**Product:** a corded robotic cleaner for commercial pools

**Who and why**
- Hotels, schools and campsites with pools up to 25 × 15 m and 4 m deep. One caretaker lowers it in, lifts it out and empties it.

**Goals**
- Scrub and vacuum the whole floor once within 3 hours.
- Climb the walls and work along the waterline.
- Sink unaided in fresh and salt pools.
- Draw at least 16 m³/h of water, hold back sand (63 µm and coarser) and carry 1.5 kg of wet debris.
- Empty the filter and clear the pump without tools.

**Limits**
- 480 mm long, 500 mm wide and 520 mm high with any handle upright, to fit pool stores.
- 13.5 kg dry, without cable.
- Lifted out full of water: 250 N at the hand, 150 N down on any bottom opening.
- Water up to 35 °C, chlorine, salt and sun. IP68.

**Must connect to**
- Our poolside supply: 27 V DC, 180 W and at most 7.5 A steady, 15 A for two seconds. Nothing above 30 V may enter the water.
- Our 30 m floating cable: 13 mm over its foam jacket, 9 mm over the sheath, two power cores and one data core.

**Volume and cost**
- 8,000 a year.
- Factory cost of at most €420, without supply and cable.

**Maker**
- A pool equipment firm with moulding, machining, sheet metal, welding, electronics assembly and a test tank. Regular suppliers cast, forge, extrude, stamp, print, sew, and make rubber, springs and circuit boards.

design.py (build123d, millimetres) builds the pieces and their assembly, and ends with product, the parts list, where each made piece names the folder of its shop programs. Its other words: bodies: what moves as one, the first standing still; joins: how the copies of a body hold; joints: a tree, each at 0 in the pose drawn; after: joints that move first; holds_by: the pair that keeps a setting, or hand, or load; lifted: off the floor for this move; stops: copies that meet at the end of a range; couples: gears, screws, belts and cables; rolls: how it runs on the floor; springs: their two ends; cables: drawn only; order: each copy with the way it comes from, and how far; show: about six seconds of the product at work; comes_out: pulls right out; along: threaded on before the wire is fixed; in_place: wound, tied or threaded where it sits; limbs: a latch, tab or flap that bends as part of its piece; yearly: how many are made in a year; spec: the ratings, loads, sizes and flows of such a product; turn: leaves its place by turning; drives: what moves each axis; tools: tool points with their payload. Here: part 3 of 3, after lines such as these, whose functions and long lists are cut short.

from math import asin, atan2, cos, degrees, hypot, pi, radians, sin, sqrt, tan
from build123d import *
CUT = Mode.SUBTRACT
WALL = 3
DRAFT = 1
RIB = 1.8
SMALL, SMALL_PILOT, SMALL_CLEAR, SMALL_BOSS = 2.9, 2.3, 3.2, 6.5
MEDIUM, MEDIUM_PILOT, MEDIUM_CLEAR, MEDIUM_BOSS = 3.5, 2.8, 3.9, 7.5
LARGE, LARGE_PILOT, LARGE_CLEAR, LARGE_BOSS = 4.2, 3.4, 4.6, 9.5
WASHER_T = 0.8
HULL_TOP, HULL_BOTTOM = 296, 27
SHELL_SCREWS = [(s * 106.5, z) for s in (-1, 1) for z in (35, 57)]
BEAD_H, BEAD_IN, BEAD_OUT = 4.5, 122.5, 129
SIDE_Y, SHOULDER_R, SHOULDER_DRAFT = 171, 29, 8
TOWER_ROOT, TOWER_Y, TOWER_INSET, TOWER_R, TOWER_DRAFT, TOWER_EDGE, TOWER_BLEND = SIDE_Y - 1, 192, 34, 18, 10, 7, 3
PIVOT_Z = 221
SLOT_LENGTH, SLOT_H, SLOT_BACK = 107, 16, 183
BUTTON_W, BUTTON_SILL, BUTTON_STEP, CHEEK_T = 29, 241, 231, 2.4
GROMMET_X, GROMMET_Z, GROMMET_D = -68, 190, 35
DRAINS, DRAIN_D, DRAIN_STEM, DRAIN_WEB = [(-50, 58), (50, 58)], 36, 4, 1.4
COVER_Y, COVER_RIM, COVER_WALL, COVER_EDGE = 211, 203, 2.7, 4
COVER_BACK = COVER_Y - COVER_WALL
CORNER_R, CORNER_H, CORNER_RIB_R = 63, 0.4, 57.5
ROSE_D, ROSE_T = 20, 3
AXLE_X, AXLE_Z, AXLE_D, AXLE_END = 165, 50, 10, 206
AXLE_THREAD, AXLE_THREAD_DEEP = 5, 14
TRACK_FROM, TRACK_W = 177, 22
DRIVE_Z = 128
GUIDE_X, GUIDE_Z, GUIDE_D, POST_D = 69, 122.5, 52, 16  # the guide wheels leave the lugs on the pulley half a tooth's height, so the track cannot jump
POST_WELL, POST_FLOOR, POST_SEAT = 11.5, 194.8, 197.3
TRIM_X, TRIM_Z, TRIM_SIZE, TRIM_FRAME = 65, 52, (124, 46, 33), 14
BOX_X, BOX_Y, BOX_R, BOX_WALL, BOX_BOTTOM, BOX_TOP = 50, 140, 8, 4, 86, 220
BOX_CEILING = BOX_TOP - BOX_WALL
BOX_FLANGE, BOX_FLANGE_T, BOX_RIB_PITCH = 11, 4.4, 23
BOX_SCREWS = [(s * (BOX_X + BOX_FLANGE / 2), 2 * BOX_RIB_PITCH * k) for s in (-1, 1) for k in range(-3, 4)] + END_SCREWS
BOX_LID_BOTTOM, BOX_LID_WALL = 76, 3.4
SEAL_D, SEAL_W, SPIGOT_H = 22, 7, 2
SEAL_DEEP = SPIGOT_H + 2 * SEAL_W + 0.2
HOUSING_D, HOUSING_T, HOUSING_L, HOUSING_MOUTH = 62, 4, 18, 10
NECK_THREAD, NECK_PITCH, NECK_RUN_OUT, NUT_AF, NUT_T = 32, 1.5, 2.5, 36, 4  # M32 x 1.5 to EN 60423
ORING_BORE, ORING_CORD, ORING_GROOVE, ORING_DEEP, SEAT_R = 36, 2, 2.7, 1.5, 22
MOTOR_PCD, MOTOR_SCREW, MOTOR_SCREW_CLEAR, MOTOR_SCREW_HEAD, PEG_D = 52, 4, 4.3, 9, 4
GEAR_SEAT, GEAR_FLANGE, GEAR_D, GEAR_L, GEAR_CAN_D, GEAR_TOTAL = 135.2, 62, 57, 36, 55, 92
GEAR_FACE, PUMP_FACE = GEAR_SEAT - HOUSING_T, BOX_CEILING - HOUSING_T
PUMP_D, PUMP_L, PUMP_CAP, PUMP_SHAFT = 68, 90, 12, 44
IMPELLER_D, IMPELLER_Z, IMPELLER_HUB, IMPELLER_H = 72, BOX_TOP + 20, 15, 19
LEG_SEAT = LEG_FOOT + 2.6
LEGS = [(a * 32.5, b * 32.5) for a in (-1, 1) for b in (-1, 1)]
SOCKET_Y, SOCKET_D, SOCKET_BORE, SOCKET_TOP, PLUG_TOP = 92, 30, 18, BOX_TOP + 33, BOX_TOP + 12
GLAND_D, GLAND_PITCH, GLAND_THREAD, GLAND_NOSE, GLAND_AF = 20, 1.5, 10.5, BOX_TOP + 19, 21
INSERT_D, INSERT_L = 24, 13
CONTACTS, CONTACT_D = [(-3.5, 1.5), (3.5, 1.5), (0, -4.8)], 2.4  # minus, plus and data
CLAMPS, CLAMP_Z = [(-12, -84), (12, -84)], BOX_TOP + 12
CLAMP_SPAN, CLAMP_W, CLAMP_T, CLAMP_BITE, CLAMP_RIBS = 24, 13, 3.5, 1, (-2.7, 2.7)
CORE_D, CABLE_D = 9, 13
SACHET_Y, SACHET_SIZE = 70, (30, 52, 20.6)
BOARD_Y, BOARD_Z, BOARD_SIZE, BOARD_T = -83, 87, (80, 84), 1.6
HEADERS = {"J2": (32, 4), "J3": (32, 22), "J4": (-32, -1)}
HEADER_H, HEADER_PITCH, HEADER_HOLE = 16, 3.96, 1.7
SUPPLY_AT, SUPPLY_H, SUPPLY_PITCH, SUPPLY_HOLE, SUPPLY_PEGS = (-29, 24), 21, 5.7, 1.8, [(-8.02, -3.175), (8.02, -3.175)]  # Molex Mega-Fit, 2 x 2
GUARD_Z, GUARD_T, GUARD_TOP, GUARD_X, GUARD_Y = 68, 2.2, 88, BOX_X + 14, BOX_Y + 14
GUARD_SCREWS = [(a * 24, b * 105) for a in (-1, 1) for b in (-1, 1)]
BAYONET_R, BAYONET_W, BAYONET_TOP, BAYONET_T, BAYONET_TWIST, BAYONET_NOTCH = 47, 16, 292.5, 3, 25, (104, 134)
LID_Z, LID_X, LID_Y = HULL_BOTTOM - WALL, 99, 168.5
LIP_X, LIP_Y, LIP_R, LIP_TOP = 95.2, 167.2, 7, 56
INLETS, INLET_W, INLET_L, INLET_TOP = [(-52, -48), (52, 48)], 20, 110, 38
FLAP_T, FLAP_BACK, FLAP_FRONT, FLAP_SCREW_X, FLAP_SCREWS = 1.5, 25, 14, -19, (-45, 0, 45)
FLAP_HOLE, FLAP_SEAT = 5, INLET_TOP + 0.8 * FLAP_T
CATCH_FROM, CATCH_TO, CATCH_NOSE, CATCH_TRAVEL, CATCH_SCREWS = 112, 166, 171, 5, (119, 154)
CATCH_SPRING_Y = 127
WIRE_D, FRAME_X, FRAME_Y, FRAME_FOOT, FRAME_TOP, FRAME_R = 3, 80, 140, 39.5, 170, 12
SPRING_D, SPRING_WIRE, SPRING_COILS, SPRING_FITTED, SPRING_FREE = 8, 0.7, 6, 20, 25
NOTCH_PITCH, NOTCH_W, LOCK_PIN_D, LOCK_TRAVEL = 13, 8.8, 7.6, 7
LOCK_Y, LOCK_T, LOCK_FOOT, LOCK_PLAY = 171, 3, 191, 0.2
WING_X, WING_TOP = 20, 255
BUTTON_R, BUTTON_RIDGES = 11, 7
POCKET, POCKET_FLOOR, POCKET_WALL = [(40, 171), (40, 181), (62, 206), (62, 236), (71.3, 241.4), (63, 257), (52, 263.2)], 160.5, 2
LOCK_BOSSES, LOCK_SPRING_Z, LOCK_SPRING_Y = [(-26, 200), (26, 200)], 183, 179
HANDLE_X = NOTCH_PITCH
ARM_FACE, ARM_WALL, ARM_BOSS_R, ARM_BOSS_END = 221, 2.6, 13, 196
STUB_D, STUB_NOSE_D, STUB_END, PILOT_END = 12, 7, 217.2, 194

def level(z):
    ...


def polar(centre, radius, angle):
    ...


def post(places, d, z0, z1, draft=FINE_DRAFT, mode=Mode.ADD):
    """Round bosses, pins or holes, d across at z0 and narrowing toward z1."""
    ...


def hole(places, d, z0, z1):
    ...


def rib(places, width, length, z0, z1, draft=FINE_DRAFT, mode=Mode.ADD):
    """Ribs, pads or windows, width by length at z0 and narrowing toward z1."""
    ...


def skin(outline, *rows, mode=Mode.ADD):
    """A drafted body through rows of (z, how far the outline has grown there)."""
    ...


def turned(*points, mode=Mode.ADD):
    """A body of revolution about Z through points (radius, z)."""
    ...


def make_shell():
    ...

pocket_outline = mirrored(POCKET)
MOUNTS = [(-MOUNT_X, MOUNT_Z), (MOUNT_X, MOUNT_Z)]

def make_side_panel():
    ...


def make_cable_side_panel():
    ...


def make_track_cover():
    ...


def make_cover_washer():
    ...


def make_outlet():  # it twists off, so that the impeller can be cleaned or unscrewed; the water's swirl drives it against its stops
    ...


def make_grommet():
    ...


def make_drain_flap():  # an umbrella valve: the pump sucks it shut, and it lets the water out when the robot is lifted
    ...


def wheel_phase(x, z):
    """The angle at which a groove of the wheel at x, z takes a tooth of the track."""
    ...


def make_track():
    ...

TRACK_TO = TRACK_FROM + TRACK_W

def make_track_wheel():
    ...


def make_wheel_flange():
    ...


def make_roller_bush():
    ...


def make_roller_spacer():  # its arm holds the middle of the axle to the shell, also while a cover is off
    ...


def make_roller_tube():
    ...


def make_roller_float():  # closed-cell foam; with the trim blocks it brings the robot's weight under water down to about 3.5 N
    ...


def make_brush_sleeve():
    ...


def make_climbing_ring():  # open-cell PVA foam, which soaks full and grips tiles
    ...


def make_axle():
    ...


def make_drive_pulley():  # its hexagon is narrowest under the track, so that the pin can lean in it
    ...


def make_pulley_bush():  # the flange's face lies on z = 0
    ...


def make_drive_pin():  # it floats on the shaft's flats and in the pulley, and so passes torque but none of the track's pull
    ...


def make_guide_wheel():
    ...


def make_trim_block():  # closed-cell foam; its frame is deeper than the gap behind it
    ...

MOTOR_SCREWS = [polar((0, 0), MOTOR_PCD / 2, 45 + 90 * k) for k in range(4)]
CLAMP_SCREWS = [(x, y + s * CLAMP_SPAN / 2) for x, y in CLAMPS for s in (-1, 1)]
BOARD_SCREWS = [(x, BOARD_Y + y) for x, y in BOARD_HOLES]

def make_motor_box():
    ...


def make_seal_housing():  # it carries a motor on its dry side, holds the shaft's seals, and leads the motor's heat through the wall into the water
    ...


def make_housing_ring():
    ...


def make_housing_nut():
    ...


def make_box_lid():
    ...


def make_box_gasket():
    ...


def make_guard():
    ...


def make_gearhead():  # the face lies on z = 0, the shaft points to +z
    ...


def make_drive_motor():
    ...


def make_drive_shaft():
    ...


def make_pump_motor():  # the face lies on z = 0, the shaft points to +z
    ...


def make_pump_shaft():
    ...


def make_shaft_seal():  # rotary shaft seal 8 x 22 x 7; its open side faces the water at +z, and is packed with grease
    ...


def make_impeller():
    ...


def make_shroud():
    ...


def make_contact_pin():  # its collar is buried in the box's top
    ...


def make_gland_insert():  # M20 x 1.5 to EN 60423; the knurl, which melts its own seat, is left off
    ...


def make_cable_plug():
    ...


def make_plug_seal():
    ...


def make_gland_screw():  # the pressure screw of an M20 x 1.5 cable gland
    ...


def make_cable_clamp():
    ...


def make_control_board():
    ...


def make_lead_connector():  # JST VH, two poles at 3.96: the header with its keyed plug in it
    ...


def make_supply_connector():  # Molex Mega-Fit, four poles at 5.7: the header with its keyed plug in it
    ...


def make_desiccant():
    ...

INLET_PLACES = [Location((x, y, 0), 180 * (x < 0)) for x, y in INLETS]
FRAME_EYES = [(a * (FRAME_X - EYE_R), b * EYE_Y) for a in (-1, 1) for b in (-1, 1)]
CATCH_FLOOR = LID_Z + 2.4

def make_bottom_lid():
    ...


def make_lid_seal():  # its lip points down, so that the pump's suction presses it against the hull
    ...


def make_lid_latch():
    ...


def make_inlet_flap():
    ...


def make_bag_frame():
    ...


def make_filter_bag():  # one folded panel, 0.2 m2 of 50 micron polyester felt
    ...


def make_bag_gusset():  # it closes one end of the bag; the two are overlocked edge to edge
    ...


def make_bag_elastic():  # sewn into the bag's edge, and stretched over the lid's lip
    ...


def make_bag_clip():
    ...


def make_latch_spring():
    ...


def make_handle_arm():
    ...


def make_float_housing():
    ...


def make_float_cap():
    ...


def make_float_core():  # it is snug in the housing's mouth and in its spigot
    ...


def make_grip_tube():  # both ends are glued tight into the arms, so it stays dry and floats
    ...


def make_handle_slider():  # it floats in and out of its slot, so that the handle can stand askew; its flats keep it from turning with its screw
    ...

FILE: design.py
def make_handle_lock():
    back, front = LOCK_Y - LOCK_T / 2, LOCK_Y + LOCK_T / 2
    low, high = BUTTON_SILL + LOCK_TRAVEL, HULL_TOP - TOWER_INSET - 1

    def gate(grow):
        """The way of the slider's pin, with a notch for each setting."""
        with BuildSketch() as sketch:
            with Locations((0, PIVOT_Z + 6.5)):
                RectangleRounded(6 * NOTCH_PITCH + NOTCH_W + 2 * grow, 10 + 2 * grow, 2 + grow)
            with Locations(*[(k * NOTCH_PITCH, PIVOT_Z + 2.2) for k in range(-3, 4)]):
                SlotCenterToCenter(4, NOTCH_W + 2 * grow, rotation=90)
        return sketch.sketch
    with BuildPart() as lock:
        with BuildSketch(level(back)):  # the plate behind the slot
            with Locations((0, PIVOT_Z + 3)):
                RectangleRounded(SLOT_LENGTH + 10, 28, 4)
            with Locations((0, LOCK_FOOT)):
                RectangleRounded(72, 32, 4, align=(Align.CENTER, Align.MIN))
            with Locations((0, WING_TOP)):  # its upper end runs between the panel's cheeks and the lock cover's ribs
                RectangleRounded(2 * WING_X, WING_TOP - PIVOT_Z, 2, align=(Align.CENTER, Align.MAX))
            with Locations(*[(x, y + LOCK_TRAVEL / 2) for x, y in LOCK_BOSSES]):
                SlotCenterToCenter(LOCK_TRAVEL, MEDIUM_BOSS, rotation=90, mode=CUT)
        extrude(amount=LOCK_T)
        skin(gate, (front + 1, 0.05), (back - 1, 0), mode=CUT)
        rib([(0, LOCK_SPRING_Z + SPRING_FITTED + 1.4)], SPRING_D, 2.9, front - 1, LOCK_SPRING_Y + SPRING_D / 2)  # seat of the spring
        with BuildSketch(Plane.YZ):  # the ribbed button
            crests = [polar((high - BUTTON_R, TOWER_Y - 2 - BUTTON_R), BUTTON_R, 90 - 80 * k / BUTTON_RIDGES) for k in range(BUTTON_RIDGES + 1)]
            ridges = [p for a, b in zip(crests, crests[1:]) for p in (a, (a[0] + 0.1, b[1] - 0.5 * (a[1] - b[1] < 1.2)))] + crests[-1:]
            Polygon((low, back), (high, back), *ridges[::-1], (low + 0.25, TOWER_Y - 2), align=None)
        with BuildPart(mode=Mode.PRIVATE) as sides:
            rib([(0, low)], BUTTON_W, 40, back, TOWER_Y)
        add(extrude(amount=BUTTON_W, both=True, mode=Mode.PRIVATE) & sides.part)
        rib([(s * 6.3, (low + high) / 2 - 0.3) for s in (-1, 1)], 10.4, high - low - 5.5, back - 1, TOWER_Y - 10, DRAFT, CUT)
        rib([(s * 6.3, low + 4.6) for s in (-1, 1)], 9.4, 3.6, TOWER_Y - 11, TOWER_Y - 6, DRAFT, CUT)
    return lock.part


def make_lock_cover():  # it shuts the lock's pocket and keeps the plate on its guides
    floor, rim, seat = POCKET_FLOOR - POCKET_WALL, SIDE_Y - WALL - LOCK_PLAY, LOCK_Y - LOCK_T / 2 - LOCK_PLAY
    with BuildPart() as cover:
        skin(pocket_outline, (rim, POCKET_WALL / 2), (floor, POCKET_WALL / 2 - 0.15))
        skin(pocket_outline, (rim + 1, -POCKET_WALL / 2), (POCKET_FLOOR, -POCKET_WALL / 2 - 0.15), mode=CUT)
        post(LOCK_BOSSES, 12.4, floor + 1, seat, DRAFT)
        post(LOCK_BOSSES, 8.4, floor - 1, seat - POCKET_WALL, DRAFT, CUT)
        hole(LOCK_BOSSES, MEDIUM_CLEAR, floor, seat + 1)
        rib([(s * (BUTTON_W + CHEEK_T) / 2, WING_TOP - 11) for s in (-1, 1)], RIB, 22, floor + 1, seat)
    return cover.part


# ---------------------------------------------------------------- standard parts

def cross_recess(top, size):
    rib([(0, 0)], size, size / 4.5, top + 0.1, top - size / 2.5, 8, CUT)
    rib([(0, 0)], size / 4.5, size, top + 0.1, top - size / 2.5, 8, CUT)


def make_tapping_screw(d, length):
    head, high = 0.95 * d, 0.83 * d
    with BuildPart() as screw:
        turned((0, -length), (0.1 * d, -length), (d / 2, 0.8 * d - length), (d / 2, 0), (head, 0), (head, 0.55 * high), (0.65 * head, high), (0, high))
        cross_recess(high, d)
    return screw.part


def make_pan_screw(length):  # ISO 7045 M4
    with BuildPart() as screw:
        turned((0, -length), (1.55, -length), (2, 0.5 - length), (2, 0), (4, 0), (4, 1.4), (2.45, 3.1), (0, 3.1))
        cross_recess(3.1, 4)
    return screw.part


def make_motor_screw():  # ISO 10642 M4 x 10
    with BuildPart() as screw:
        turned((0, -10), (1.6, -10), (2, -9.6), (2, -2.48), (4.48, 0), (0, 0))
        with BuildSketch():
            RegularPolygon(1.25, 6, major_radius=False)
        extrude(amount=-1.8, mode=CUT)
    return screw.part


def make_axle_screw():  # ISO 2009 M5 x 16
    with BuildPart() as screw:
        turned((0, -16), (2, -16), (2.5, -15.5), (2.5, -2.5), (4.7, -0.3), (4.7, 0), (0, 0))
        rib([(0, 0)], 10, 1.2, -1.2, 0, 0, CUT)
    return screw.part


def make_washer(bore, outside, thick=WASHER_T):
    with BuildPart() as washer:
        post([(0, 0)], outside, 0, thick, 0)
        hole([(0, 0)], bore, 0, thick)
    return washer.part


# ---------------------------------------------------------------- where things stand

NEAR, FAR = Rot(90, 0, 0), Rot(0, 0, 180) * Rot(90, 0, 0)
SIDES = [NEAR, FAR]
OVER = Rot(180, 0, 0)
HANDLE = Pos(HANDLE_X, 0, PIVOT_Z)
ARMS = [HANDLE * side for side in SIDES]
ROLLERS = [side * Location((x, AXLE_Z, 0), wheel_phase(x, AXLE_Z)) for side, s in zip(SIDES, (1, -1)) for x in (-s * AXLE_X, s * AXLE_X)]
AXLES = [side * Pos(-AXLE_X, AXLE_Z) for side in SIDES]
GUIDES = [side * Pos(x, GUIDE_Z) for side, s in zip(SIDES, (1, -1)) for x in (-s * GUIDE_X, s * GUIDE_X)]
PULLEYS = [side * Location((0, DRIVE_Z, 0), wheel_phase(0, DRIVE_Z)) for side in SIDES]
GEARMOTORS = [side * Pos(0, DRIVE_Z, GEAR_FACE) for side in SIDES]
PUMP = Pos(0, 0, PUMP_FACE)
MOTORS = [*GEARMOTORS, PUMP]
BOARD = Pos(0, BOARD_Y, BOARD_Z)
LID_ENDS = [Rot(0, 0, 180), Rot(0, 0, 0)]
CATCH_SPRING_Z = CATCH_FLOOR + SPRING_D / 2 + 0.3

if __name__ == "__main__":
    cover, cover_washer, drain_flap = make_track_cover(), make_cover_washer(), make_drain_flap()
    track, wheel, flange, bush, spacer = make_track(), make_track_wheel(), make_wheel_flange(), make_roller_bush(), make_roller_spacer()
    tube, roller_float, sleeve, ring, axle = make_roller_tube(), make_roller_float(), make_brush_sleeve(), make_climbing_ring(), make_axle()
    pulley, drive_pin, guide, trim = make_drive_pulley(), make_drive_pin(), make_guide_wheel(), make_trim_block()
    gearhead, drive_motor, drive_shaft, seal = make_gearhead(), make_drive_motor(), make_drive_shaft(), make_shaft_seal()
    contact, connector, lock_cover, clamp, gusset = make_contact_pin(), make_lead_connector(), make_lock_cover(), make_cable_clamp(), make_bag_gusset()
    seal_housing, housing_ring, housing_nut, pulley_bush = make_seal_housing(), make_housing_ring(), make_housing_nut(), make_pulley_bush()
    latch, flap, frame, clip, spring = make_lid_latch(), make_inlet_flap(), make_bag_frame(), make_bag_clip(), make_latch_spring()
    arm, housing, cap, core, slider, lock = make_handle_arm(), make_float_housing(), make_float_cap(), make_float_core(), make_handle_slider(), make_handle_lock()
    small_screw, short_screw, medium_screw, large_screw = make_tapping_screw(SMALL, 9.5), make_tapping_screw(MEDIUM, 13), make_tapping_screw(MEDIUM, 16), make_tapping_screw(LARGE, 16)
    motor_screw, axle_screw, pivot_screw = make_motor_screw(), make_axle_screw(), make_tapping_screw(LARGE, 38)
    plain_washer, wide_washer, flap_washer = make_washer(4.3, 9), make_washer(3.7, 11), make_washer(3.2, 9)
    assembly = Compound(children=[
        Location((0, 0, 0)) * make_shell(),  # Shell-1
        NEAR * make_cable_side_panel(),  # Cable side panel-1
        FAR * make_side_panel(),  # Side panel-1
        *[side * Pos(x, z, BEAD_OUT) * medium_screw for side in SIDES for x, z in SHELL_SCREWS],  # Shell screw
        Location((0, 0, 0)) * make_outlet(),  # Outlet-1
        NEAR * Pos(GROMMET_X, GROMMET_Z) * make_grommet(),  # Grommet-1
        *[side * Pos(x, z, SIDE_Y) * drain_flap for side in SIDES for x, z in DRAINS],  # Drain flap
        *[side * cover for side in SIDES],  # Track cover
        *[at * Pos(0, 0, COVER_Y + CORNER_H - ROSE_T) * cover_washer for at in ROLLERS],  # Cover washer
        *[at * Pos(0, 0, COVER_Y + CORNER_H) * axle_screw for at in ROLLERS],  # Axle screw
        *[at * Pos(0, 0, POST_FLOOR) * OVER * short_screw for at in GUIDES],  # Post screw
        *[at * axle for at in AXLES],  # Axle
        *[at * spacer for at in AXLES],  # Roller spacer
        *[at * bush for at in ROLLERS],  # Roller bush
        *[at * tube for at in ROLLERS],  # Roller tube
        *[at * roller_float for at in ROLLERS],  # Roller float
        *[at * sleeve for at in ROLLERS],  # Brush sleeve
        *[at * ring for at in ROLLERS],  # Climbing ring
        *[at * wheel for at in ROLLERS],  # Track wheel
        *[at * flange for at in ROLLERS],  # Wheel flange
        *[side * Pos(0, 0, TRACK_FROM + TRACK_W / 2) * track for side in SIDES],  # Track
        *[at * pulley for at in PULLEYS],  # Drive pulley
        *[at * place * pulley_bush for at in PULLEYS for place in (Pos(0, 0, TRACK_FROM - 1.3) * OVER, Pos(0, 0, TRACK_TO + 1.3))],  # Pulley bush
        *[at * drive_pin for at in PULLEYS],  # Drive pin
        *[at * guide for at in GUIDES],  # Guide wheel
        *[side * Pos(x, TRIM_Z, COVER_BACK - TRIM_SIZE[2] / 2) * trim for side in SIDES for x in (-TRIM_X, TRIM_X)],  # Trim block
        Location((0, 0, 0)) * make_motor_box(),  # Motor box-1
        *[side * Pos(x, z, SIDE_Y) * large_screw for side in SIDES for x, z in MOUNTS],  # Mount screw
        *[at * gearhead for at in GEARMOTORS],  # Gearhead
        *[at * drive_motor for at in GEARMOTORS],  # Drive motor
        *[at * Pos(0, 0, GEAR_FACE) * drive_shaft for at in PULLEYS],  # Drive shaft
        PUMP * make_pump_motor(),  # Pump motor-1
        PUMP * make_pump_shaft(),  # Pump shaft-1
        *[at * seal_housing for at in MOTORS],  # Seal housing

        *[at * Pos(0, 0, SEAL_DEEP - k * SEAL_W) * seal for at in MOTORS for k in (2, 1)],  # Shaft seal
        *[at * Pos(0, 0, HOUSING_T - ORING_DEEP / 2) * housing_ring for at in MOTORS],  # Housing ring
        *[at * Pos(0, 0, HOUSING_T + BOX_WALL) * housing_nut for at in MOTORS],  # Housing nut
        *[at * Pos(x, y, HOUSING_T - 0.12) * motor_screw for at in GEARMOTORS for x, y in MOTOR_SCREWS],  # Gearmotor screw
        *[PUMP * Pos(x, y, HOUSING_T - 0.12) * motor_screw for x, y in MOTOR_SCREWS],  # Pump screw
        BOARD * make_control_board(),  # Control board-1
        *[BOARD * Pos(x, y, BOARD_T) * connector for x, y in HEADERS.values()],  # Lead connector
        BOARD * Pos(*SUPPLY_AT, BOARD_T) * make_supply_connector(),  # Supply connector-1
        *[Pos(x, y, BOARD_Z + BOARD_T) * small_screw for x, y in BOARD_SCREWS],  # Board screw
        *[Pos(x, SOCKET_Y + y, BOX_CEILING) * contact for x, y in CONTACTS],  # Contact pin
        Location((0, 0, 0)) * make_box_lid(),  # Box lid-1
        Location((0, 0, 0)) * make_box_gasket(),  # Box gasket-1
        Pos(0, SACHET_Y, BOX_LID_BOTTOM + BOX_LID_WALL + SACHET_SIZE[2] / 2) * make_desiccant(),  # Desiccant-1
        *[Pos(x, y, BOX_BOTTOM - BOX_FLANGE_T) * OVER * medium_screw for x, y in BOX_SCREWS],  # Box screw
        Location((0, 0, 0)) * make_guard(),  # Guard-1
        *[Pos(x, y, GUARD_Z) * OVER * small_screw for x, y in GUARD_SCREWS],  # Guard screw
        Location((0, 0, 0)) * make_impeller(),  # Impeller-1
        Pos(0, 0, IMPELLER_Z + IMPELLER_H) * make_pan_screw(12),  # Impeller screw-1
        Location((0, 0, 0)) * make_shroud(),  # Shroud-1
        *[Pos(x, y, LEG_SEAT) * short_screw for x, y in LEGS],  # Shroud screw
        Pos(0, SOCKET_Y) * make_gland_insert(),  # Gland insert-1
        Pos(0, SOCKET_Y) * make_cable_plug(),  # Cable plug-1
        Pos(0, SOCKET_Y) * make_plug_seal(),  # Plug seal-1
        Pos(0, SOCKET_Y) * make_gland_screw(),  # Gland screw-1
        *[Location((x, y, CLAMP_Z), 90) * clamp for x, y in CLAMPS],  # Cable clamp
        *[Pos(x, y, CLAMP_Z + CLAMP_T) * short_screw for x, y in CLAMP_SCREWS],  # Clamp screw
        Location((0, 0, 0)) * make_bottom_lid(),  # Bottom lid-1
        Location((0, 0, 0)) * make_lid_seal(),  # Lid seal-1
        *[end * latch for end in LID_ENDS],  # Lid latch
        *[side * Pos(0, LOCK_SPRING_Z, LOCK_SPRING_Y) * Rot(-90, 0, 0) * spring for side in SIDES],  # Latch spring
        *[end * Pos(0, CATCH_SPRING_Y, CATCH_SPRING_Z) * Rot(-90, 0, 0) * spring for end in LID_ENDS],  # Latch spring
        *[end * Pos(0, y, LID_Z - 0.2) * OVER * wide_washer for end in LID_ENDS for y in CATCH_SCREWS],  # Guide washer
        *[end * Pos(0, y, LID_Z - 0.2 - WASHER_T) * OVER * short_screw for end in LID_ENDS for y in CATCH_SCREWS],  # Guide screw
        *[at * Pos(0, 0, INLET_TOP) * flap for at in INLET_PLACES],  # Inlet flap
        *[at * Pos(FLAP_SCREW_X, y, FLAP_SEAT) * flap_washer for at in INLET_PLACES for y in FLAP_SCREWS],  # Flap washer
        *[at * Pos(FLAP_SCREW_X, y, FLAP_SEAT + WASHER_T) * small_screw for at in INLET_PLACES for y in FLAP_SCREWS],  # Flap screw
        *[end * Pos(FRAME_X, 0) * frame for end in LID_ENDS],  # Bag frame
        *[Pos(x, y, FRAME_FOOT + WIRE_D / 2) * wide_washer for x, y in FRAME_EYES],  # Frame washer
        *[Pos(x, y, FRAME_FOOT + WIRE_D / 2 + WASHER_T) * short_screw for x, y in FRAME_EYES],  # Frame screw
        Location((0, 0, 0)) * make_filter_bag(),  # Filter bag-1
        *[side * Pos(0, 0, LIP_Y) * gusset for side in SIDES],  # Bag gusset
        Location((0, 0, 0)) * make_bag_elastic(),  # Bag elastic-1
        *[Pos(x, 0, FRAME_TOP) * clip for x in (-FRAME_X, FRAME_X)],  # Bag clip
        *[side * lock for side in SIDES],  # Handle lock
        *[side * lock_cover for side in SIDES],  # Lock cover
        *[side * Pos(x, z, LOCK_Y - LOCK_T / 2 - LOCK_PLAY - POCKET_WALL) * OVER * medium_screw for side in SIDES for x, z in LOCK_BOSSES],  # Lock screw
        *[at * slider for at in ARMS],  # Handle slider
        *[at * arm for at in ARMS],  # Handle arm
        *[at * Pos(0, 0, STUB_END) * plain_washer for at in ARMS],  # Pivot washer
        *[at * Pos(0, 0, STUB_END + WASHER_T) * pivot_screw for at in ARMS],  # Pivot screw
        *[at * housing for at in ARMS],  # Float housing
        *[at * cap for at in ARMS],  # Float cap
        *[at * core for at in ARMS],  # Float core
        ARMS[0] * make_grip_tube(),  # Grip tube-1
    ])

YELLOW, BLACK, WHITE, STAINLESS = "#f0a830 plastic", "black plastic", "white plastic", "stainless steel"
GEARMOTOR = "brushed gear motor 24 V, 50:1 gearbox, 3 N m at 50 rpm and 1.6 A, 62 mm square flange, 8 mm stainless shaft with two flats"
PUMP_MOTOR = "brushed DC motor 68 mm, 24 V 75 W, 2800 rpm, 0.25 N m, 4 A, 8 mm stainless shaft with flat"
ROLLER_NAMES = ["near front brush", "near rear brush", "far front brush", "far rear brush"]
GUIDE_NAMES = ["near front guide", "near rear guide", "far front guide", "far rear guide"]
SIDE_NAMES, PANELS, OUTWARD = ["near", "far"], ["Cable side panel-1", "Side panel-1"], [[0, -1, 0], [0, 1, 0]]
UP, DOWN, ACROSS = [0, 0, 1], [0, 0, -1], [0, 1, 0]
LOCKS_PRESSED = {"near button": -LOCK_TRAVEL, "far button": -LOCK_TRAVEL}
FOLD = (-100, 108)
PIN_REACH = 3 * NOTCH_PITCH + (NOTCH_W - LOCK_PIN_D) / 2
SLIDE = (-PIN_REACH - HANDLE_X, PIN_REACH - HANDLE_X)
DIAGONAL = round(degrees(atan2(3 * NOTCH_PITCH, LOCK_Y)), 1)
TERMINAL_Y, TERMINAL_Z = GEAR_TOTAL - 8 - GEAR_FACE, DRIVE_Z + GEAR_CAN_D / 2 + 2
BRUSH_GEAR_Z = PUMP_FACE - PUMP_L - PUMP_CAP / 2


def spot(place, x=0, y=0, z=0):
    return [round(v, 3) for v in (place * Pos(x, y, z)).position]


def copies(name, first, last=None):
    return [f"{name}-{k}" for k in (range(first, last + 1) if last else range(1, first + 1))]


def made(name, material, finish, **more):
    return {name: {"folder": name.lower().replace(" ", "_"), "material": material, "finish": finish, **more}}


def thread(male, d, pitch, start, end):
    return {"male": male, "d": d, "pitch": pitch, "from": start, "to": end}


def tapping(size):
    return {"bought": f"TAPPING {size}", "material": "stainless steel 316", "finish": STAINLESS}


def locked_screw(name, d, pitch, start, length, grams):
    return {"bought": f"{name} M{d}x{length} A4, with locking patch to DIN 267-28", "material": "stainless steel 316", "finish": STAINLESS, "grams": grams,
            "threads": [thread(True, d, pitch, [0, 0, -start], [0, 0, -length])]}


def put(names, way, travel):
    return {"put": [names] if isinstance(names, str) else names, "from": way, "travel": travel}


def back(way):
    return [-v for v in way]


def roller_half(k):
    out = OUTWARD[k > 2]
    return {"group": ROLLER_NAMES[k - 1], "steps": [
        {"put": [f"Roller tube-{k}"]}, put(f"Roller float-{k}", out, 160), put(f"Brush sleeve-{k}", out, 170), put(f"Climbing ring-{k}", out, 70),
        put(f"Roller bush-{k}", back(out), 30), put(f"Track wheel-{k}", out, 30), put(f"Wheel flange-{k}", out, 35)]}


def panel_steps(k):
    out, pair = OUTWARD[k - 1], (2 * k - 1, 2 * k)
    return {"group": f"{SIDE_NAMES[k - 1]} panel", "steps": [
        {"put": [PANELS[k - 1]]}, put(copies("Drain flap", *pair), out, 15), put(f"Pulley bush-{2 * k - 1}", out, 15),
        put(f"Handle slider-{k}", back(OUTWARD[k - 1]), 95), put(f"Latch spring-{k}", back(out), 70), put(f"Handle lock-{k}", back(out), 75),
        put(f"Lock cover-{k}", back(out), 55), put(copies("Lock screw", *pair), back(out), 30)]}


def motor_steps(k, name, motor, screws, out):
    """A motor with its seal housing screwed on; the shaft enters the seals from their backs."""
    return {"group": name, "steps": [
        {"group": f"housing {k}", "steps": [{"put": [f"Seal housing-{k}"]}, put(f"Shaft seal-{2 * k}", back(out), 25), put(f"Shaft seal-{2 * k - 1}", back(out), 20)]},
        {"put": motor}, put(f"@housing {k}", out, 50), put(screws, out, 20), put(f"Housing ring-{k}", out, 50)]}


def float_steps(k):
    out = OUTWARD[k - 1]
    return [put(f"Float cap-{k}", out, 170), put(f"Float housing-{k}", out, 130), put(f"Float core-{k}", out, 165)]


def lead(body, *points):
    return [[body, list(p)] for p in points]


def wire(plug, x, y, colour, points, end, way):
    """One wire from a plug on the board to a motor's terminal or a contact pin, with slack to lift the lid."""
    (plug_x, plug_y), high = (SUPPLY_AT, SUPPLY_H) if plug == "J1" else (HEADERS[plug], HEADER_H)
    start = spot(BOARD, plug_x + x, plug_y + y, BOARD_T + high)
    return {"d": 2, "finish": f"{colour} plastic", "through": [["frame", start, UP], *lead("frame", *points), ["frame", list(end), way]]}


def supply_wire(k, x, y, colour):
    pin_x, pin_y = CONTACTS[k]
    side = 3 * k
    points = [(-35 + x, -62 + y, 135), (-36 + x, -68 + y, 156), (-38, -50, 170 + side), (-39.5, -14, 172 + side), (-39.5, 14, 172 + side), (-24, 58, 174 + side), (pin_x - 4, SOCKET_Y + pin_y - 6, 190)]
    return wire("J1", x, y, colour, points, (pin_x, SOCKET_Y + pin_y, BOX_CEILING - 5), UP)


product = {
    "name": "Commercial robotic pool cleaner",
    "yearly": 8000,
    "pieces": {
        **made("Shell", "ASA", YELLOW), **made("Side panel", "ASA", YELLOW), **made("Cable side panel", "ASA", YELLOW), **made("Track cover", "ASA", YELLOW),
        **made("Cover washer", "acetal (POM)", "#3a3532 plastic"), **made("Outlet", "PP", BLACK),
        **made("Grommet", "rubber EPDM", "black rubber"), **made("Drain flap", "rubber EPDM", "black rubber"),
        **made("Axle", "stainless steel 316", STAINLESS, threads=[thread(False, AXLE_THREAD, 0.8, [0, 0, s * AXLE_END], [0, 0, s * (AXLE_END - AXLE_THREAD_DEEP)]) for s in (-1, 1)]),
        **made("Roller spacer", "acetal (POM)", BLACK), **made("Roller bush", "acetal (POM)", WHITE), **made("Roller tube", "PVC", WHITE),
        **made("Brush sleeve", "TPE", "#9aa3a6 plastic"), **made("Climbing ring", "foam", "white foam"),
        **made("Track wheel", "acetal (POM)", WHITE), **made("Wheel flange", "acetal (POM)", WHITE), **made("Track", "TPU", "#a3a898 plastic"),
        **made("Drive pulley", "acetal (POM)", WHITE), **made("Drive pin", "stainless steel 316", STAINLESS), **made("Guide wheel", "acetal (POM)", WHITE),
        **made("Trim block", "foam", "white foam"), **made("Roller float", "foam", "white foam"),
        **made("Motor box", "PP-GF30", BLACK), **made("Box lid", "PP-GF30", BLACK), **made("Guard", "PP", "light grey plastic"),
        **made("Impeller", "PP-GF30", BLACK), **made("Shroud", "ABS", "#ece5cf plastic"),
        **made("Seal housing", "brass CW617N", "brass", threads=[thread(True, NECK_THREAD, NECK_PITCH, [0, 0, HOUSING_L], [0, 0, HOUSING_T + NECK_RUN_OUT])]),
        **made("Plug seal", "rubber EPDM", "black rubber"), **made("Cable clamp", "PP-GF30", BLACK),
        **made("Control board", "FR4", "green"),
        **made("Lid seal", "rubber EPDM", "black rubber"),
        **made("Bottom lid", "ABS", WHITE), **made("Lid latch", "acetal (POM)", "yellow plastic"), **made("Latch spring", "stainless steel 316", STAINLESS),
        **made("Inlet flap", "rubber EPDM", "light grey rubber"), **made("Bag frame", "stainless steel 316", STAINLESS),
        **made("Filter bag", "fabric", "white fabric"), **made("Bag gusset", "fabric", "white fabric"), **made("Bag clip", "PVC", BLACK, flexible=True),
        **made("Handle arm", "ASA", YELLOW), **made("Float housing", "ASA", YELLOW), **made("Float cap", "ASA", BLACK), **made("Float core", "foam", "white foam"),
        **made("Grip tube", "PVC", YELLOW), **made("Handle slider", "PP-GF30", "#9a9792 plastic"), **made("Handle lock", "acetal (POM)", BLACK),
        **made("Lock cover", "ABS", BLACK),
        "Gearhead": {"bought": GEARMOTOR, "material": "aluminium and steel", "finish": "aluminium", "grams": 480,
                     "threads": [thread(False, MOTOR_SCREW, 0.7, [x, y, 0], [x, y, -9]) for x, y in MOTOR_SCREWS]},
        "Drive motor": {"bought": GEARMOTOR, "material": "steel and copper", "finish": "black paint", "grams": 680},
        "Drive shaft": {"bought": GEARMOTOR, "material": "stainless steel 316", "finish": STAINLESS, "grams": 15},
        "Pump motor": {"bought": PUMP_MOTOR, "material": "steel and copper", "finish": "dark grey paint", "grams": 1500,
                       "threads": [thread(False, MOTOR_SCREW, 0.7, [x, y, 0], [x, y, -9]) for x, y in MOTOR_SCREWS]},
        "Pump shaft": {"bought": PUMP_MOTOR, "material": "stainless steel 316", "finish": STAINLESS, "grams": 20,
                       "threads": [thread(False, 4, 0.7, [0, 0, PUMP_SHAFT], [0, 0, PUMP_SHAFT - 10])]},
        "Shaft seal": {"bought": "rotary shaft seal 8 x 22 x 7 for pumps, nbr, pressure lip for 3 bar at 3000 rpm, stainless 316 spring, packed with silicone grease",
                       "material": "rubber NBR", "finish": "black rubber", "grams": 5.1},
        "Housing ring": {"bought": "O-ring 36 x 2, EPDM", "material": "rubber EPDM", "finish": "black rubber", "grams": 0.4},
        "Housing nut": {"bought": "locknut for cable glands, M32 x 1.5, 36 across flats, nickel-plated brass", "material": "brass", "finish": "nickel", "grams": 12,
                        "threads": [thread(False, NECK_THREAD, NECK_PITCH, [0, 0, 0], [0, 0, NUT_T])]},
        "Pulley bush": {"bought": "flanged plain bush 20 x 23 x 7, flange 30, plastic, for running under water", "material": "HDPE", "finish": "dark grey plastic", "grams": 1.6},
        "Box gasket": {"bought": "O-ring 230 x 3, EPDM", "material": "rubber EPDM", "finish": "black rubber", "grams": 6},
        "Contact pin": {"bought": "contact pin size 12, 2.4 mm, with collar, for moulding in, gold-plated brass, 20 A", "material": "brass", "finish": "brass", "grams": 0.6},
        "Cable plug": {"bought": "keyed three-pole plug 30 V 20 A, moulded onto the floating cable after its grommet, gland screw and seal are threaded on", "material": "PVC", "finish": BLACK, "grams": 6},
        "Gland insert": {"bought": "knurled, tapered heat-set threaded insert M20 x 1.5, 24 x 13, nickel-plated brass", "material": "brass", "finish": "nickel", "grams": 18,
                         "threads": [thread(False, GLAND_D, GLAND_PITCH, [0, 0, SOCKET_TOP], [0, 0, SOCKET_TOP - INSERT_L])]},
        "Gland screw": {"bought": "pressure screw for cable glands, M20 x 1.5, 21 across flats, polyamide", "material": "PA6", "finish": "#ece5cf plastic", "grams": 5,
                        "threads": [thread(True, GLAND_D, GLAND_PITCH, [0, 0, SOCKET_TOP + 1], [0, 0, SOCKET_TOP - GLAND_THREAD])]},
        "Lead connector": {"bought": "JST VH two-pole header B2P-VH with plug VHR-2N, 10 A", "material": "PA6", "finish": WHITE, "grams": 1.5},
        "Supply connector": {"bought": "Molex Mega-Fit four-pole header 76829-0004 with plug, 23 A", "material": "PA6", "finish": BLACK, "grams": 6},
        "Desiccant": {"bought": "silica gel sachet 20 g", "material": "paper", "finish": "#c9a66b paper", "grams": 20},
        "Bag elastic": {"bought": "elastic band 6 x 4, EPDM, endless, 850 long", "material": "rubber EPDM", "finish": "white rubber", "grams": 24},
        "Axle screw": locked_screw("slotted countersunk screw ISO 2009", AXLE_THREAD, 0.8, 2.5, 16, 2.8),
        **{name: locked_screw("countersunk socket screw ISO 10642", MOTOR_SCREW, 0.7, 2.48, 10, 1.3) for name in ("Gearmotor screw", "Pump screw")},
        "Impeller screw": locked_screw("pan head screw ISO 7045", 4, 0.7, 0, 12, 1.8),
        "Shell screw": tapping("3.5x16"), "Box screw": tapping("3.5x16"), "Lock screw": tapping("3.5x16"),
        "Shroud screw": tapping("3.5x13"), "Guide screw": tapping("3.5x13"), "Frame screw": tapping("3.5x13"), "Post screw": tapping("3.5x13"), "Clamp screw": tapping("3.5x13"),
        "Mount screw": tapping("4.2x16"), "Pivot screw": tapping("4.2x38"),
        "Board screw": tapping("2.9x9.5"), "Guard screw": tapping("2.9x9.5"), "Flap screw": tapping("2.9x9.5"),
        "Pivot washer": {"bought": "ISO7089 M4", "material": "stainless steel 316", "finish": STAINLESS},
        "Flap washer": {"bought": "large washer ISO7093 M3, 9 x 0.8, A4", "material": "stainless steel 316", "finish": STAINLESS, "grams": 0.35},
        **{name: {"bought": "large washer ISO7093 M3.5, 11 x 0.8, A4", "material": "stainless steel 316", "finish": STAINLESS, "grams": 0.5} for name in ("Guide washer", "Frame washer")},
    },
    "bodies": {
        "frame": ["Shell-1"],
        **{f"{side} drive": [f"{n}-{k}" for n in ("Drive shaft", "Drive pin", "Drive pulley")] for k, side in enumerate(SIDE_NAMES, 1)},
        **{name: [f"{n}-{k}" for n in ("Track wheel", "Wheel flange", "Roller tube", "Roller float", "Roller bush", "Brush sleeve", "Climbing ring")] for k, name in enumerate(ROLLER_NAMES, 1)},
        **{name: [f"Guide wheel-{k}"] for k, name in enumerate(GUIDE_NAMES, 1)},
        "impeller": ["Pump shaft-1", "Impeller-1", "Impeller screw-1"],
        **{f"{side} button": [f"Handle lock-{k}"] for k, side in enumerate(SIDE_NAMES, 1)},
        "slider": [c for n in ("Handle slider", "Pivot washer", "Pivot screw") for c in copies(n, 2)],
        "handle": ["Grip tube-1", *[c for n in ("Handle arm", "Float housing", "Float cap", "Float core") for c in copies(n, 2)]],
        "filter": ["Bottom lid-1", "Lid seal-1", "Filter bag-1", *copies("Bag gusset", 2), "Bag elastic-1", *copies("Bag frame", 2), *copies("Frame washer", 4), *copies("Frame screw", 4), *copies("Bag clip", 2),
                   *copies("Inlet flap", 2), *copies("Flap washer", 6), *copies("Flap screw", 6), *copies("Guide washer", 4), *copies("Guide screw", 4), *copies("Latch spring", 3, 4)],
        **{f"{side} latch": [f"Lid latch-{k}"] for k, side in enumerate(SIDE_NAMES, 1)},
    },
    "joins": [
        ["Outlet-1", "Shell-1", "snap"],  # a bayonet, whose detent snaps in
        ["Grommet-1", PANELS[0], "snap"],
        *[[f"Drain flap-{k}", PANELS[k > 2], "snap"] for k in range(1, 5)],
        *[[f"Trim block-{k}", f"Track cover-{1 + (k > 2)}", "press"] for k in range(1, 5)],
        *[[f"{a}-{k}", f"{b}-{k}", "press"] for k in range(1, 5) for a, b in (("Roller float", "Roller tube"), ("Brush sleeve", "Roller tube"), ("Climbing ring", "Brush sleeve"))],
        *[[f"Wheel flange-{k}", f"Track wheel-{k}", "snap"] for k in range(1, 5)],
        *[[f"Shaft seal-{k}", f"Seal housing-{(k + 1) // 2}", "press"] for k in range(1, 7)], *[["Motor box-1", c, "overmould"] for c in copies("Contact pin", 3)],
        *[join for k in (1, 2) for join in ([f"Pulley bush-{2 * k - 1}", PANELS[k - 1], "press"], [f"Pulley bush-{2 * k}", f"Track cover-{k}", "press"])],
        ["Gland insert-1", "Motor box-1", "press"],  # it is pressed in hot, and the plastic flows into its knurl
        *[[c, "Control board-1", "solder"] for c in (*copies("Lead connector", 3), "Supply connector-1")],
        *[[c, "Filter bag-1", "sew"] for c in ("Bag elastic-1", *copies("Bag gusset", 2))],
        ["Bag elastic-1", "Bottom lid-1", "press"],  # it grips the lip by its own stretch, under the bead
        ["Lid seal-1", "Bottom lid-1", "press"],  # so does the seal, between the bag's hem and its ledge
        *[[c, "Filter bag-1", "clamp"] for c in copies("Bag clip", 2)],
        *[join for k in (1, 2) for join in (["Grip tube-1", f"Handle arm-{k}", "glue"], [f"Float housing-{k}", f"Handle arm-{k}", "glue"], [f"Float cap-{k}", f"Float housing-{k}", "glue"])],
    ],
    "joints": [
        *[{"name": f"{side} drive", "type": "hinge", "on": "frame", "moves": f"{side} drive", "at": spot(at, z=SIDE_Y), "axis": ACROSS} for side, at in zip(SIDE_NAMES, PULLEYS)],
        *[{"name": name, "type": "hinge", "on": "frame", "moves": name, "at": spot(at, z=TRACK_FROM + TRACK_W / 2), "axis": ACROSS} for name, at in zip(ROLLER_NAMES + GUIDE_NAMES, ROLLERS + GUIDES)],
        {"name": "impeller", "type": "hinge", "on": "frame", "moves": "impeller", "at": spot(PUMP), "axis": DOWN},  # clockwise from above, it drives the water up
        *[{"name": f"{side} button", "type": "slide", "on": "frame", "moves": f"{side} button", "at": spot(at, 0, PIVOT_Z, LOCK_Y), "axis": UP, "range": [-LOCK_TRAVEL, 0]} for side, at in zip(SIDE_NAMES, SIDES)],
        # Each pivot has seven notches. With one fully forward and one fully back the handle stands 13 degrees askew, and both sliders move 4.5 mm inward.
        {"name": "handle setting", "type": "turn-slide", "on": "frame", "moves": "slider", "at": spot(HANDLE), "axis": [1, 0, 0], "about": UP,
         "range": {"slide": SLIDE, "turn": (-DIAGONAL, DIAGONAL)}, "after": {**LOCKS_PRESSED, "handle setting.slide": -HANDLE_X}, "holds_by": ["Handle lock-2", "Handle slider-2"]},
        # The handle swings freely, and under water its floats hold it up. Beyond 94 degrees forward the near arm lies on the cable and bends it aside.
        {"name": "handle fold", "type": "hinge", "on": "slider", "moves": "handle", "at": spot(ARMS[1], z=ARM_BOSS_END + 6), "axis": ACROSS, "range": FOLD, "holds_by": "load"},
        {"name": "filter", "type": "slide", "on": "frame", "moves": "filter", "at": [0, 0, HULL_BOTTOM], "axis": DOWN, "range": [0, FRAME_TOP], "comes_out": True, "lifted": True,
         "after": {"near latch": -CATCH_TRAVEL, "far latch": -CATCH_TRAVEL}, "holds_by": ["Lid latch-1", PANELS[0]]},
        *[{"name": f"{side} latch", "type": "slide", "on": "filter", "moves": f"{side} latch", "at": spot(end, 0, CATCH_SPRING_Y, CATCH_SPRING_Z), "axis": out, "range": [-CATCH_TRAVEL, 0]}
          for side, end, out in zip(SIDE_NAMES, LID_ENDS, OUTWARD)],
    ],
    "stops": [
        *[{"joint": f"{side} button", "at": at, "between": [f"Handle lock-{k}", PANELS[k - 1]]} for k, side in enumerate(SIDE_NAMES, 1) for at in (-LOCK_TRAVEL, 0)],
        *[{"joint": f"{side} latch", "at": at, "between": [f"Lid latch-{k}", "Bottom lid-1"]} for k, side in enumerate(SIDE_NAMES, 1) for at in (-CATCH_TRAVEL, 0)],
    ],
    "couples": [
        *[{"follows": name, "drive": f"{SIDE_NAMES[k > 2]} drive", "between": [f"Track wheel-{k}", f"Drive pulley-{1 + (k > 2)}"], "belt": f"Track-{1 + (k > 2)}"} for k, name in enumerate(ROLLER_NAMES, 1)],
        *[{"follows": name, "drive": f"{SIDE_NAMES[k > 2]} drive", "between": [f"Guide wheel-{k}", f"Drive pulley-{1 + (k > 2)}"], "belt": f"Track-{1 + (k > 2)}", "crossed": True} for k, name in enumerate(GUIDE_NAMES, 1)],
    ],
    "rolls": {"along": [1, 0, 0], "wheels": [[name, f"Brush sleeve-{k}"] for k, name in enumerate(ROLLER_NAMES, 1)], "driven_by": ROLLER_NAMES[0]},
    "limbs": [{"name": f"inlet flap {k}", "of": f"Inlet flap-{k}", "box": [[-INLET_W / 2 - 4, -INLET_L, -1], [FLAP_FRONT + 1, INLET_L, FLAP_T + 1]],
               "at": spot(at, -INLET_W / 2 - 4, 0, INLET_TOP + FLAP_T), "axis": back(out), "range": [0, 55]} for k, (at, out) in enumerate(zip(INLET_PLACES, OUTWARD), 1)],
    "springs": [
        *[{"copy": f"Latch spring-{k}", "from": ["frame", spot(at, 0, LOCK_SPRING_Z, LOCK_SPRING_Y)], "to": [f"{side} button", spot(at, 0, LOCK_SPRING_Z + SPRING_FITTED, LOCK_SPRING_Y)]}
          for k, (side, at) in enumerate(zip(SIDE_NAMES, SIDES), 1)],
        *[{"copy": f"Latch spring-{k}", "from": ["filter", spot(end, 0, CATCH_SPRING_Y, CATCH_SPRING_Z)], "to": [f"{side} latch", spot(end, 0, CATCH_SPRING_Y + SPRING_FITTED, CATCH_SPRING_Z)]}
          for k, (side, end) in enumerate(zip(SIDE_NAMES, LID_ENDS), 3)],
    ],
    "drives": [
        *[{"joint": f"{side} drive", "by": [f"Gearhead-{k}", f"Drive shaft-{k}"], "rated": 3, "peak": 6, "speed": 300} for k, side in enumerate(SIDE_NAMES, 1)],
        {"joint": "impeller", "by": ["Pump motor-1", "Pump shaft-1"], "rated": 0.25, "peak": 0.5, "speed": 16800},
    ],
    # One rail: 27 V DC from the poolside supply, 7.5 A steady and 15 A for two seconds; its button cuts all three motors. It comes down two cores of the
    # floating cable, through the plug and the contact pins (20 A) to J1 (23 A), and through a 15 A fuse. The third core carries commands and reports, through U6.
    # J2: near gearmotor, bridge U3. J3: far gearmotor, bridge U4. Each takes 1.6 A, limits at 3.3 A, and reports its current and its faults.
    # J4: pump motor, 4 A, switch Q1 with a shunt, cut off at 8 A. The motors run at 24 V by PWM, and draw 6.4 A from the rail, or 13 A with all three at their peaks.
    # A drive over 2 A for half a second is reversed, and stopped if it jams again. The pump pauses at each change of direction, which lets the air out.
    # Once the rail has drawn over 6.6 A for a second, the drives are slowed. The walls are cleaned first, and climbed at half speed.
    # 3.3 V, 20 mA, from U1 on the board: processor U2, the gyroscope and tilt sensor U5, and a thermistor that stops the motors at 70 C. There are no brakes and no encoders.
    # Each motor's 23 W of heat leaves through its face and its brass seal housing into the water, at about 0.9 W/K, and 0.25 W/K through the air: cans of 50 C in a pool of 30.
    # The cable is 30 m long, with a swivel 0.9 m out; only its first part is drawn, and its foam jacket ends behind the grommet
    "cables": [
        {"d": CABLE_D, "finish": "#1668b0 plastic", "through": [["frame", [GROMMET_X, -SLOT_BACK, GROMMET_Z], OUTWARD[0]], ["frame", [GROMMET_X, -TOWER_Y - 12, GROMMET_Z], OUTWARD[0]],
                                                              *lead("frame", (-62, -240, 191), (-40, -288, 188), (5, -351, 182), (72, -421, 165))]},
        {"d": CORE_D, "finish": "#1668b0 plastic", "through": [
            ["frame", [GROMMET_X, -SLOT_BACK, GROMMET_Z], ACROSS], ["frame", [GROMMET_X, -SIDE_Y - 4, GROMMET_Z], ACROSS], ["frame", [GROMMET_X, -114, CLAMP_Z - 2], ACROSS],
            *[["frame", [x + k * CLAMP_W, y, CLAMP_Z], [1, 0, 0]] for (x, y), k in zip(CLAMPS, (-1, 1))], ["frame", [62, -48, CLAMP_Z + 2], ACROSS],
            *lead("frame", (64, 10, 243), (60, 62, 270), (30, 90, 285)), ["frame", [0, SOCKET_Y, SOCKET_TOP + 6], DOWN], ["frame", [0, SOCKET_Y, PLUG_TOP], DOWN]]},
        *[supply_wire(k, a * SUPPLY_PITCH / 2, b * SUPPLY_PITCH / 2, colour) for k, (a, b, colour) in enumerate(((-1, -1, "black"), (-1, 1, "red"), (1, -1, "white")))],
        *[w for p, colour in ((1, "red"), (-1, "black")) for w in (
            wire("J2", 2 * p, 0, colour, [(35 + 2 * p, -83, 120), (36 + 2 * p, -100, 142), (24 + 2 * p, -104, 165 + p), (4 - 2 * p, -82 + 2 * p, 166)], (-4 * p, TERMINAL_Y - 2, TERMINAL_Z), ACROSS),
            wire("J3", 2 * p, 0, colour, [(34 + 2 * p, -63, 120), (36 + 2 * p, -70, 140), (35 + 2 * p, -58, 160), (39.5, -14, 168 - 2 * p), (39.5, 14, 172 - 2 * p), (20 + 2 * p, 42, 178 - 2 * p)],
                 (4 * p, -TERMINAL_Y, TERMINAL_Z + 1), DOWN))],
        wire("J4", -2, 0, "red", [(-38, -78, 119), (-42, -58, 122), (-41, -32, 114)], (-37, -5.5, BRUSH_GEAR_Z), ACROSS),
        wire("J4", 2, 0, "black", [(-34, -76, 116), (-38, -50, 112), (-30, -32, 98), (0, -30, 96), (32, -26, 102)], (37, -5.5, BRUSH_GEAR_Z), ACROSS),
    ],
    "order": [
        {"group": "motor unit", "steps": [
            {"put": copies("Contact pin", 3)}, put("Motor box-1", UP, 140),  # the box is moulded round the pins
            put("Gland insert-1", UP, 15),
            *[step for k, out in enumerate(OUTWARD, 1) for step in (
                motor_steps(k, f"gearmotor {k}", [f"Gearhead-{k}", f"Drive motor-{k}", f"Drive shaft-{k}"], copies("Gearmotor screw", 4 * k - 3, 4 * k), out),
                {"put": [f"@gearmotor {k}"], "path": [[0, -30 * out[1], 0], [0, 0, -90]]}, put(f"Housing nut-{k}", out, 35))],
            motor_steps(3, "pump", ["Pump motor-1", "Pump shaft-1"], copies("Pump screw", 4), UP), put("@pump", DOWN, 175), put("Housing nut-3", UP, 45),
            {"group": "board", "steps": [{"put": ["Control board-1"]}, put([*copies("Lead connector", 3), "Supply connector-1"], UP, 10)]},
            {"group": "box lid", "steps": [{"put": ["Box lid-1"]}, put("Box gasket-1", UP, 10), put("Desiccant-1", UP, 20), put("@board", UP, 10), put(copies("Board screw", 4), UP, 15)]},
            put("@box lid", DOWN, 25), put(copies("Box screw", len(BOX_SCREWS)), DOWN, 25), put("Guard-1", DOWN, 25), put(copies("Guard screw", 4), DOWN, 15),
            put("Impeller-1", UP, 25), put("Impeller screw-1", UP, 20), put("Shroud-1", UP, 40), put(copies("Shroud screw", 4), UP, 55),
            # Seal, gland screw and grommet are on the cable already. Its plug end is led in through the near panel's hole before it is plugged in and clamped.
            put("Cable plug-1", UP, 35), put("Plug seal-1", UP, 25), put("Gland screw-1", UP, 20), put(copies("Cable clamp", 2), UP, 15), put(copies("Clamp screw", 4), UP, 20)]},
        {"group": "filter", "steps": [
            {"put": ["Bottom lid-1"]}, put(copies("Inlet flap", 2), UP, 25), put(copies("Flap washer", 6), UP, 25), put(copies("Flap screw", 6), UP, 30),
            put(copies("Bag frame", 2), UP, 25), put(copies("Frame washer", 4), UP, 25), put(copies("Frame screw", 4), UP, 35),
            {"put": ["Lid seal-1"], "in_place": "wound"},  # it is stretched over the bead
            {"put": ["Bag elastic-1"], "in_place": "wound"},  # it is stretched on with the bag
            {"group": "bag", "steps": [{"put": ["Filter bag-1"]}, *[put(f"Bag gusset-{k}", out, 10) for k, out in enumerate(OUTWARD, 1)]]},
            put("@bag", UP, 140), put(copies("Bag clip", 2), UP, 15)]},
        panel_steps(1), panel_steps(2),
        {"put": ["Shell-1"]},
        *[step for k, out in enumerate(OUTWARD, 1) for step in (put(f"@{SIDE_NAMES[k - 1]} panel", out, 30), put(copies("Shell screw", 4 * k - 3, 4 * k), out, 60))],
        put("@motor unit", DOWN, 250), put(copies("Mount screw", 2), OUTWARD[0], 45), put(copies("Mount screw", 3, 4), OUTWARD[1], 45),
        put("Grommet-1", OUTWARD[0], 20),  # it is slid down the cable into its hole
        {**put("Outlet-1", UP, 75), "turn": {"at": [0, 0, HULL_TOP], "axis": UP, "angle": BAYONET_TWIST}},
        *[step for k in (1, 2) for step in (put(f"Drive pin-{k}", OUTWARD[k - 1], 60), put(f"Drive pulley-{k}", OUTWARD[k - 1], 50), put(copies("Guide wheel", 2 * k - 1, 2 * k), OUTWARD[k - 1], 40))],
        *[roller_half(k) for k in range(1, 5)],
        *[{"group": f"roller {k}", "steps": [{"put": [f"Axle-{k}"]}, put(f"Roller spacer-{k}", OUTWARD[0], 210),
                                             put(f"@{ROLLER_NAMES[k - 1]}", OUTWARD[0], 210), put(f"@{ROLLER_NAMES[k + 1]}", OUTWARD[1], 210)]} for k in (1, 2)],
        *[{"group": f"cover {k}", "steps": [{"put": [f"Track cover-{k}"]}, put([*copies("Trim block", 2 * k - 1, 2 * k), f"Pulley bush-{2 * k}"], back(OUTWARD[k - 1]), 20)]} for k in (1, 2)],
        put("@roller 1", DOWN, 80), put("@roller 2", DOWN, 80),  # the hull lies on its back, and each spacer drops into its T-slot
        {"put": copies("Track", 2), "in_place": "wound"},  # the endless tracks are stretched over the wheels
        *[step for k in (1, 2) for step in (put(f"@cover {k}", OUTWARD[k - 1], 45), put(copies("Cover washer", 2 * k - 1, 2 * k), OUTWARD[k - 1], 10), put(copies("Axle screw", 2 * k - 1, 2 * k), OUTWARD[k - 1], 25))],
        *[put(copies("Post screw", 2 * k - 1, 2 * k), back(out), 50) for k, out in enumerate(OUTWARD, 1)],
        {"group": "floats", "steps": [{"put": ["Grip tube-1"]}, *float_steps(1), *float_steps(2), put("Handle arm-1", OUTWARD[0], 35)]},
        put("@floats", OUTWARD[0], 30), put("Handle arm-2", OUTWARD[1], 35),
        *[step for k in (1, 2) for step in (put(f"Pivot washer-{k}", OUTWARD[k - 1], 10), put(f"Pivot screw-{k}", OUTWARD[k - 1], 45))],
        put("@filter", DOWN, FRAME_TOP), put(copies("Latch spring", 3, 4), DOWN, 20),
        *[{"put": [f"Lid latch-{k}"], "path": [[0, -CATCH_TRAVEL * out[1], 0], [0, 0, -25]]} for k, out in enumerate(OUTWARD, 1)],
        put(copies("Guide washer", 4), DOWN, 10), put(copies("Guide screw", 4), DOWN, 20),
    ],
    "show": [
        {"move": {"near drive": -360, "far drive": -360, "impeller": 3600, "inlet flap 1": 45, "inlet flap 2": 45}, "seconds": 1.6, "steady": True},
        {"move": {"near drive": -540, "far drive": -180, "impeller": 5400, "handle fold": 60}, "seconds": 1.2},
        {"move": {"near drive": -360, "far drive": -360, "impeller": 7200, "handle fold": -45}, "seconds": 1.4},
        {"move": {"near drive": 0, "far drive": 0, "impeller": 10800, "handle fold": 0, "inlet flap 1": 0, "inlet flap 2": 0}, "seconds": 1.8},
    ],
    "tools": [{"on": "Bottom lid-1", "at": [0, 0, HULL_BOTTOM], "payload_kg": 1.5}],  # wet debris in the bag
    "spec": {"grams": 12000, "volts": 27, "watts": 180, "ip": 68,
             "loads": [{"on": "Grip tube-1", "newtons": 250, "way": UP}, {"on": "Bottom lid-1", "newtons": 150, "way": DOWN}],  # lifted out full of water
             "flows": [{"of": "water", "bar": 0.05, "in": [*INLETS[1], HULL_BOTTOM], "out": [22, 0, HULL_TOP], "open": {"inlet flap 1": 55, "inlet flap 2": 55}}]},
}
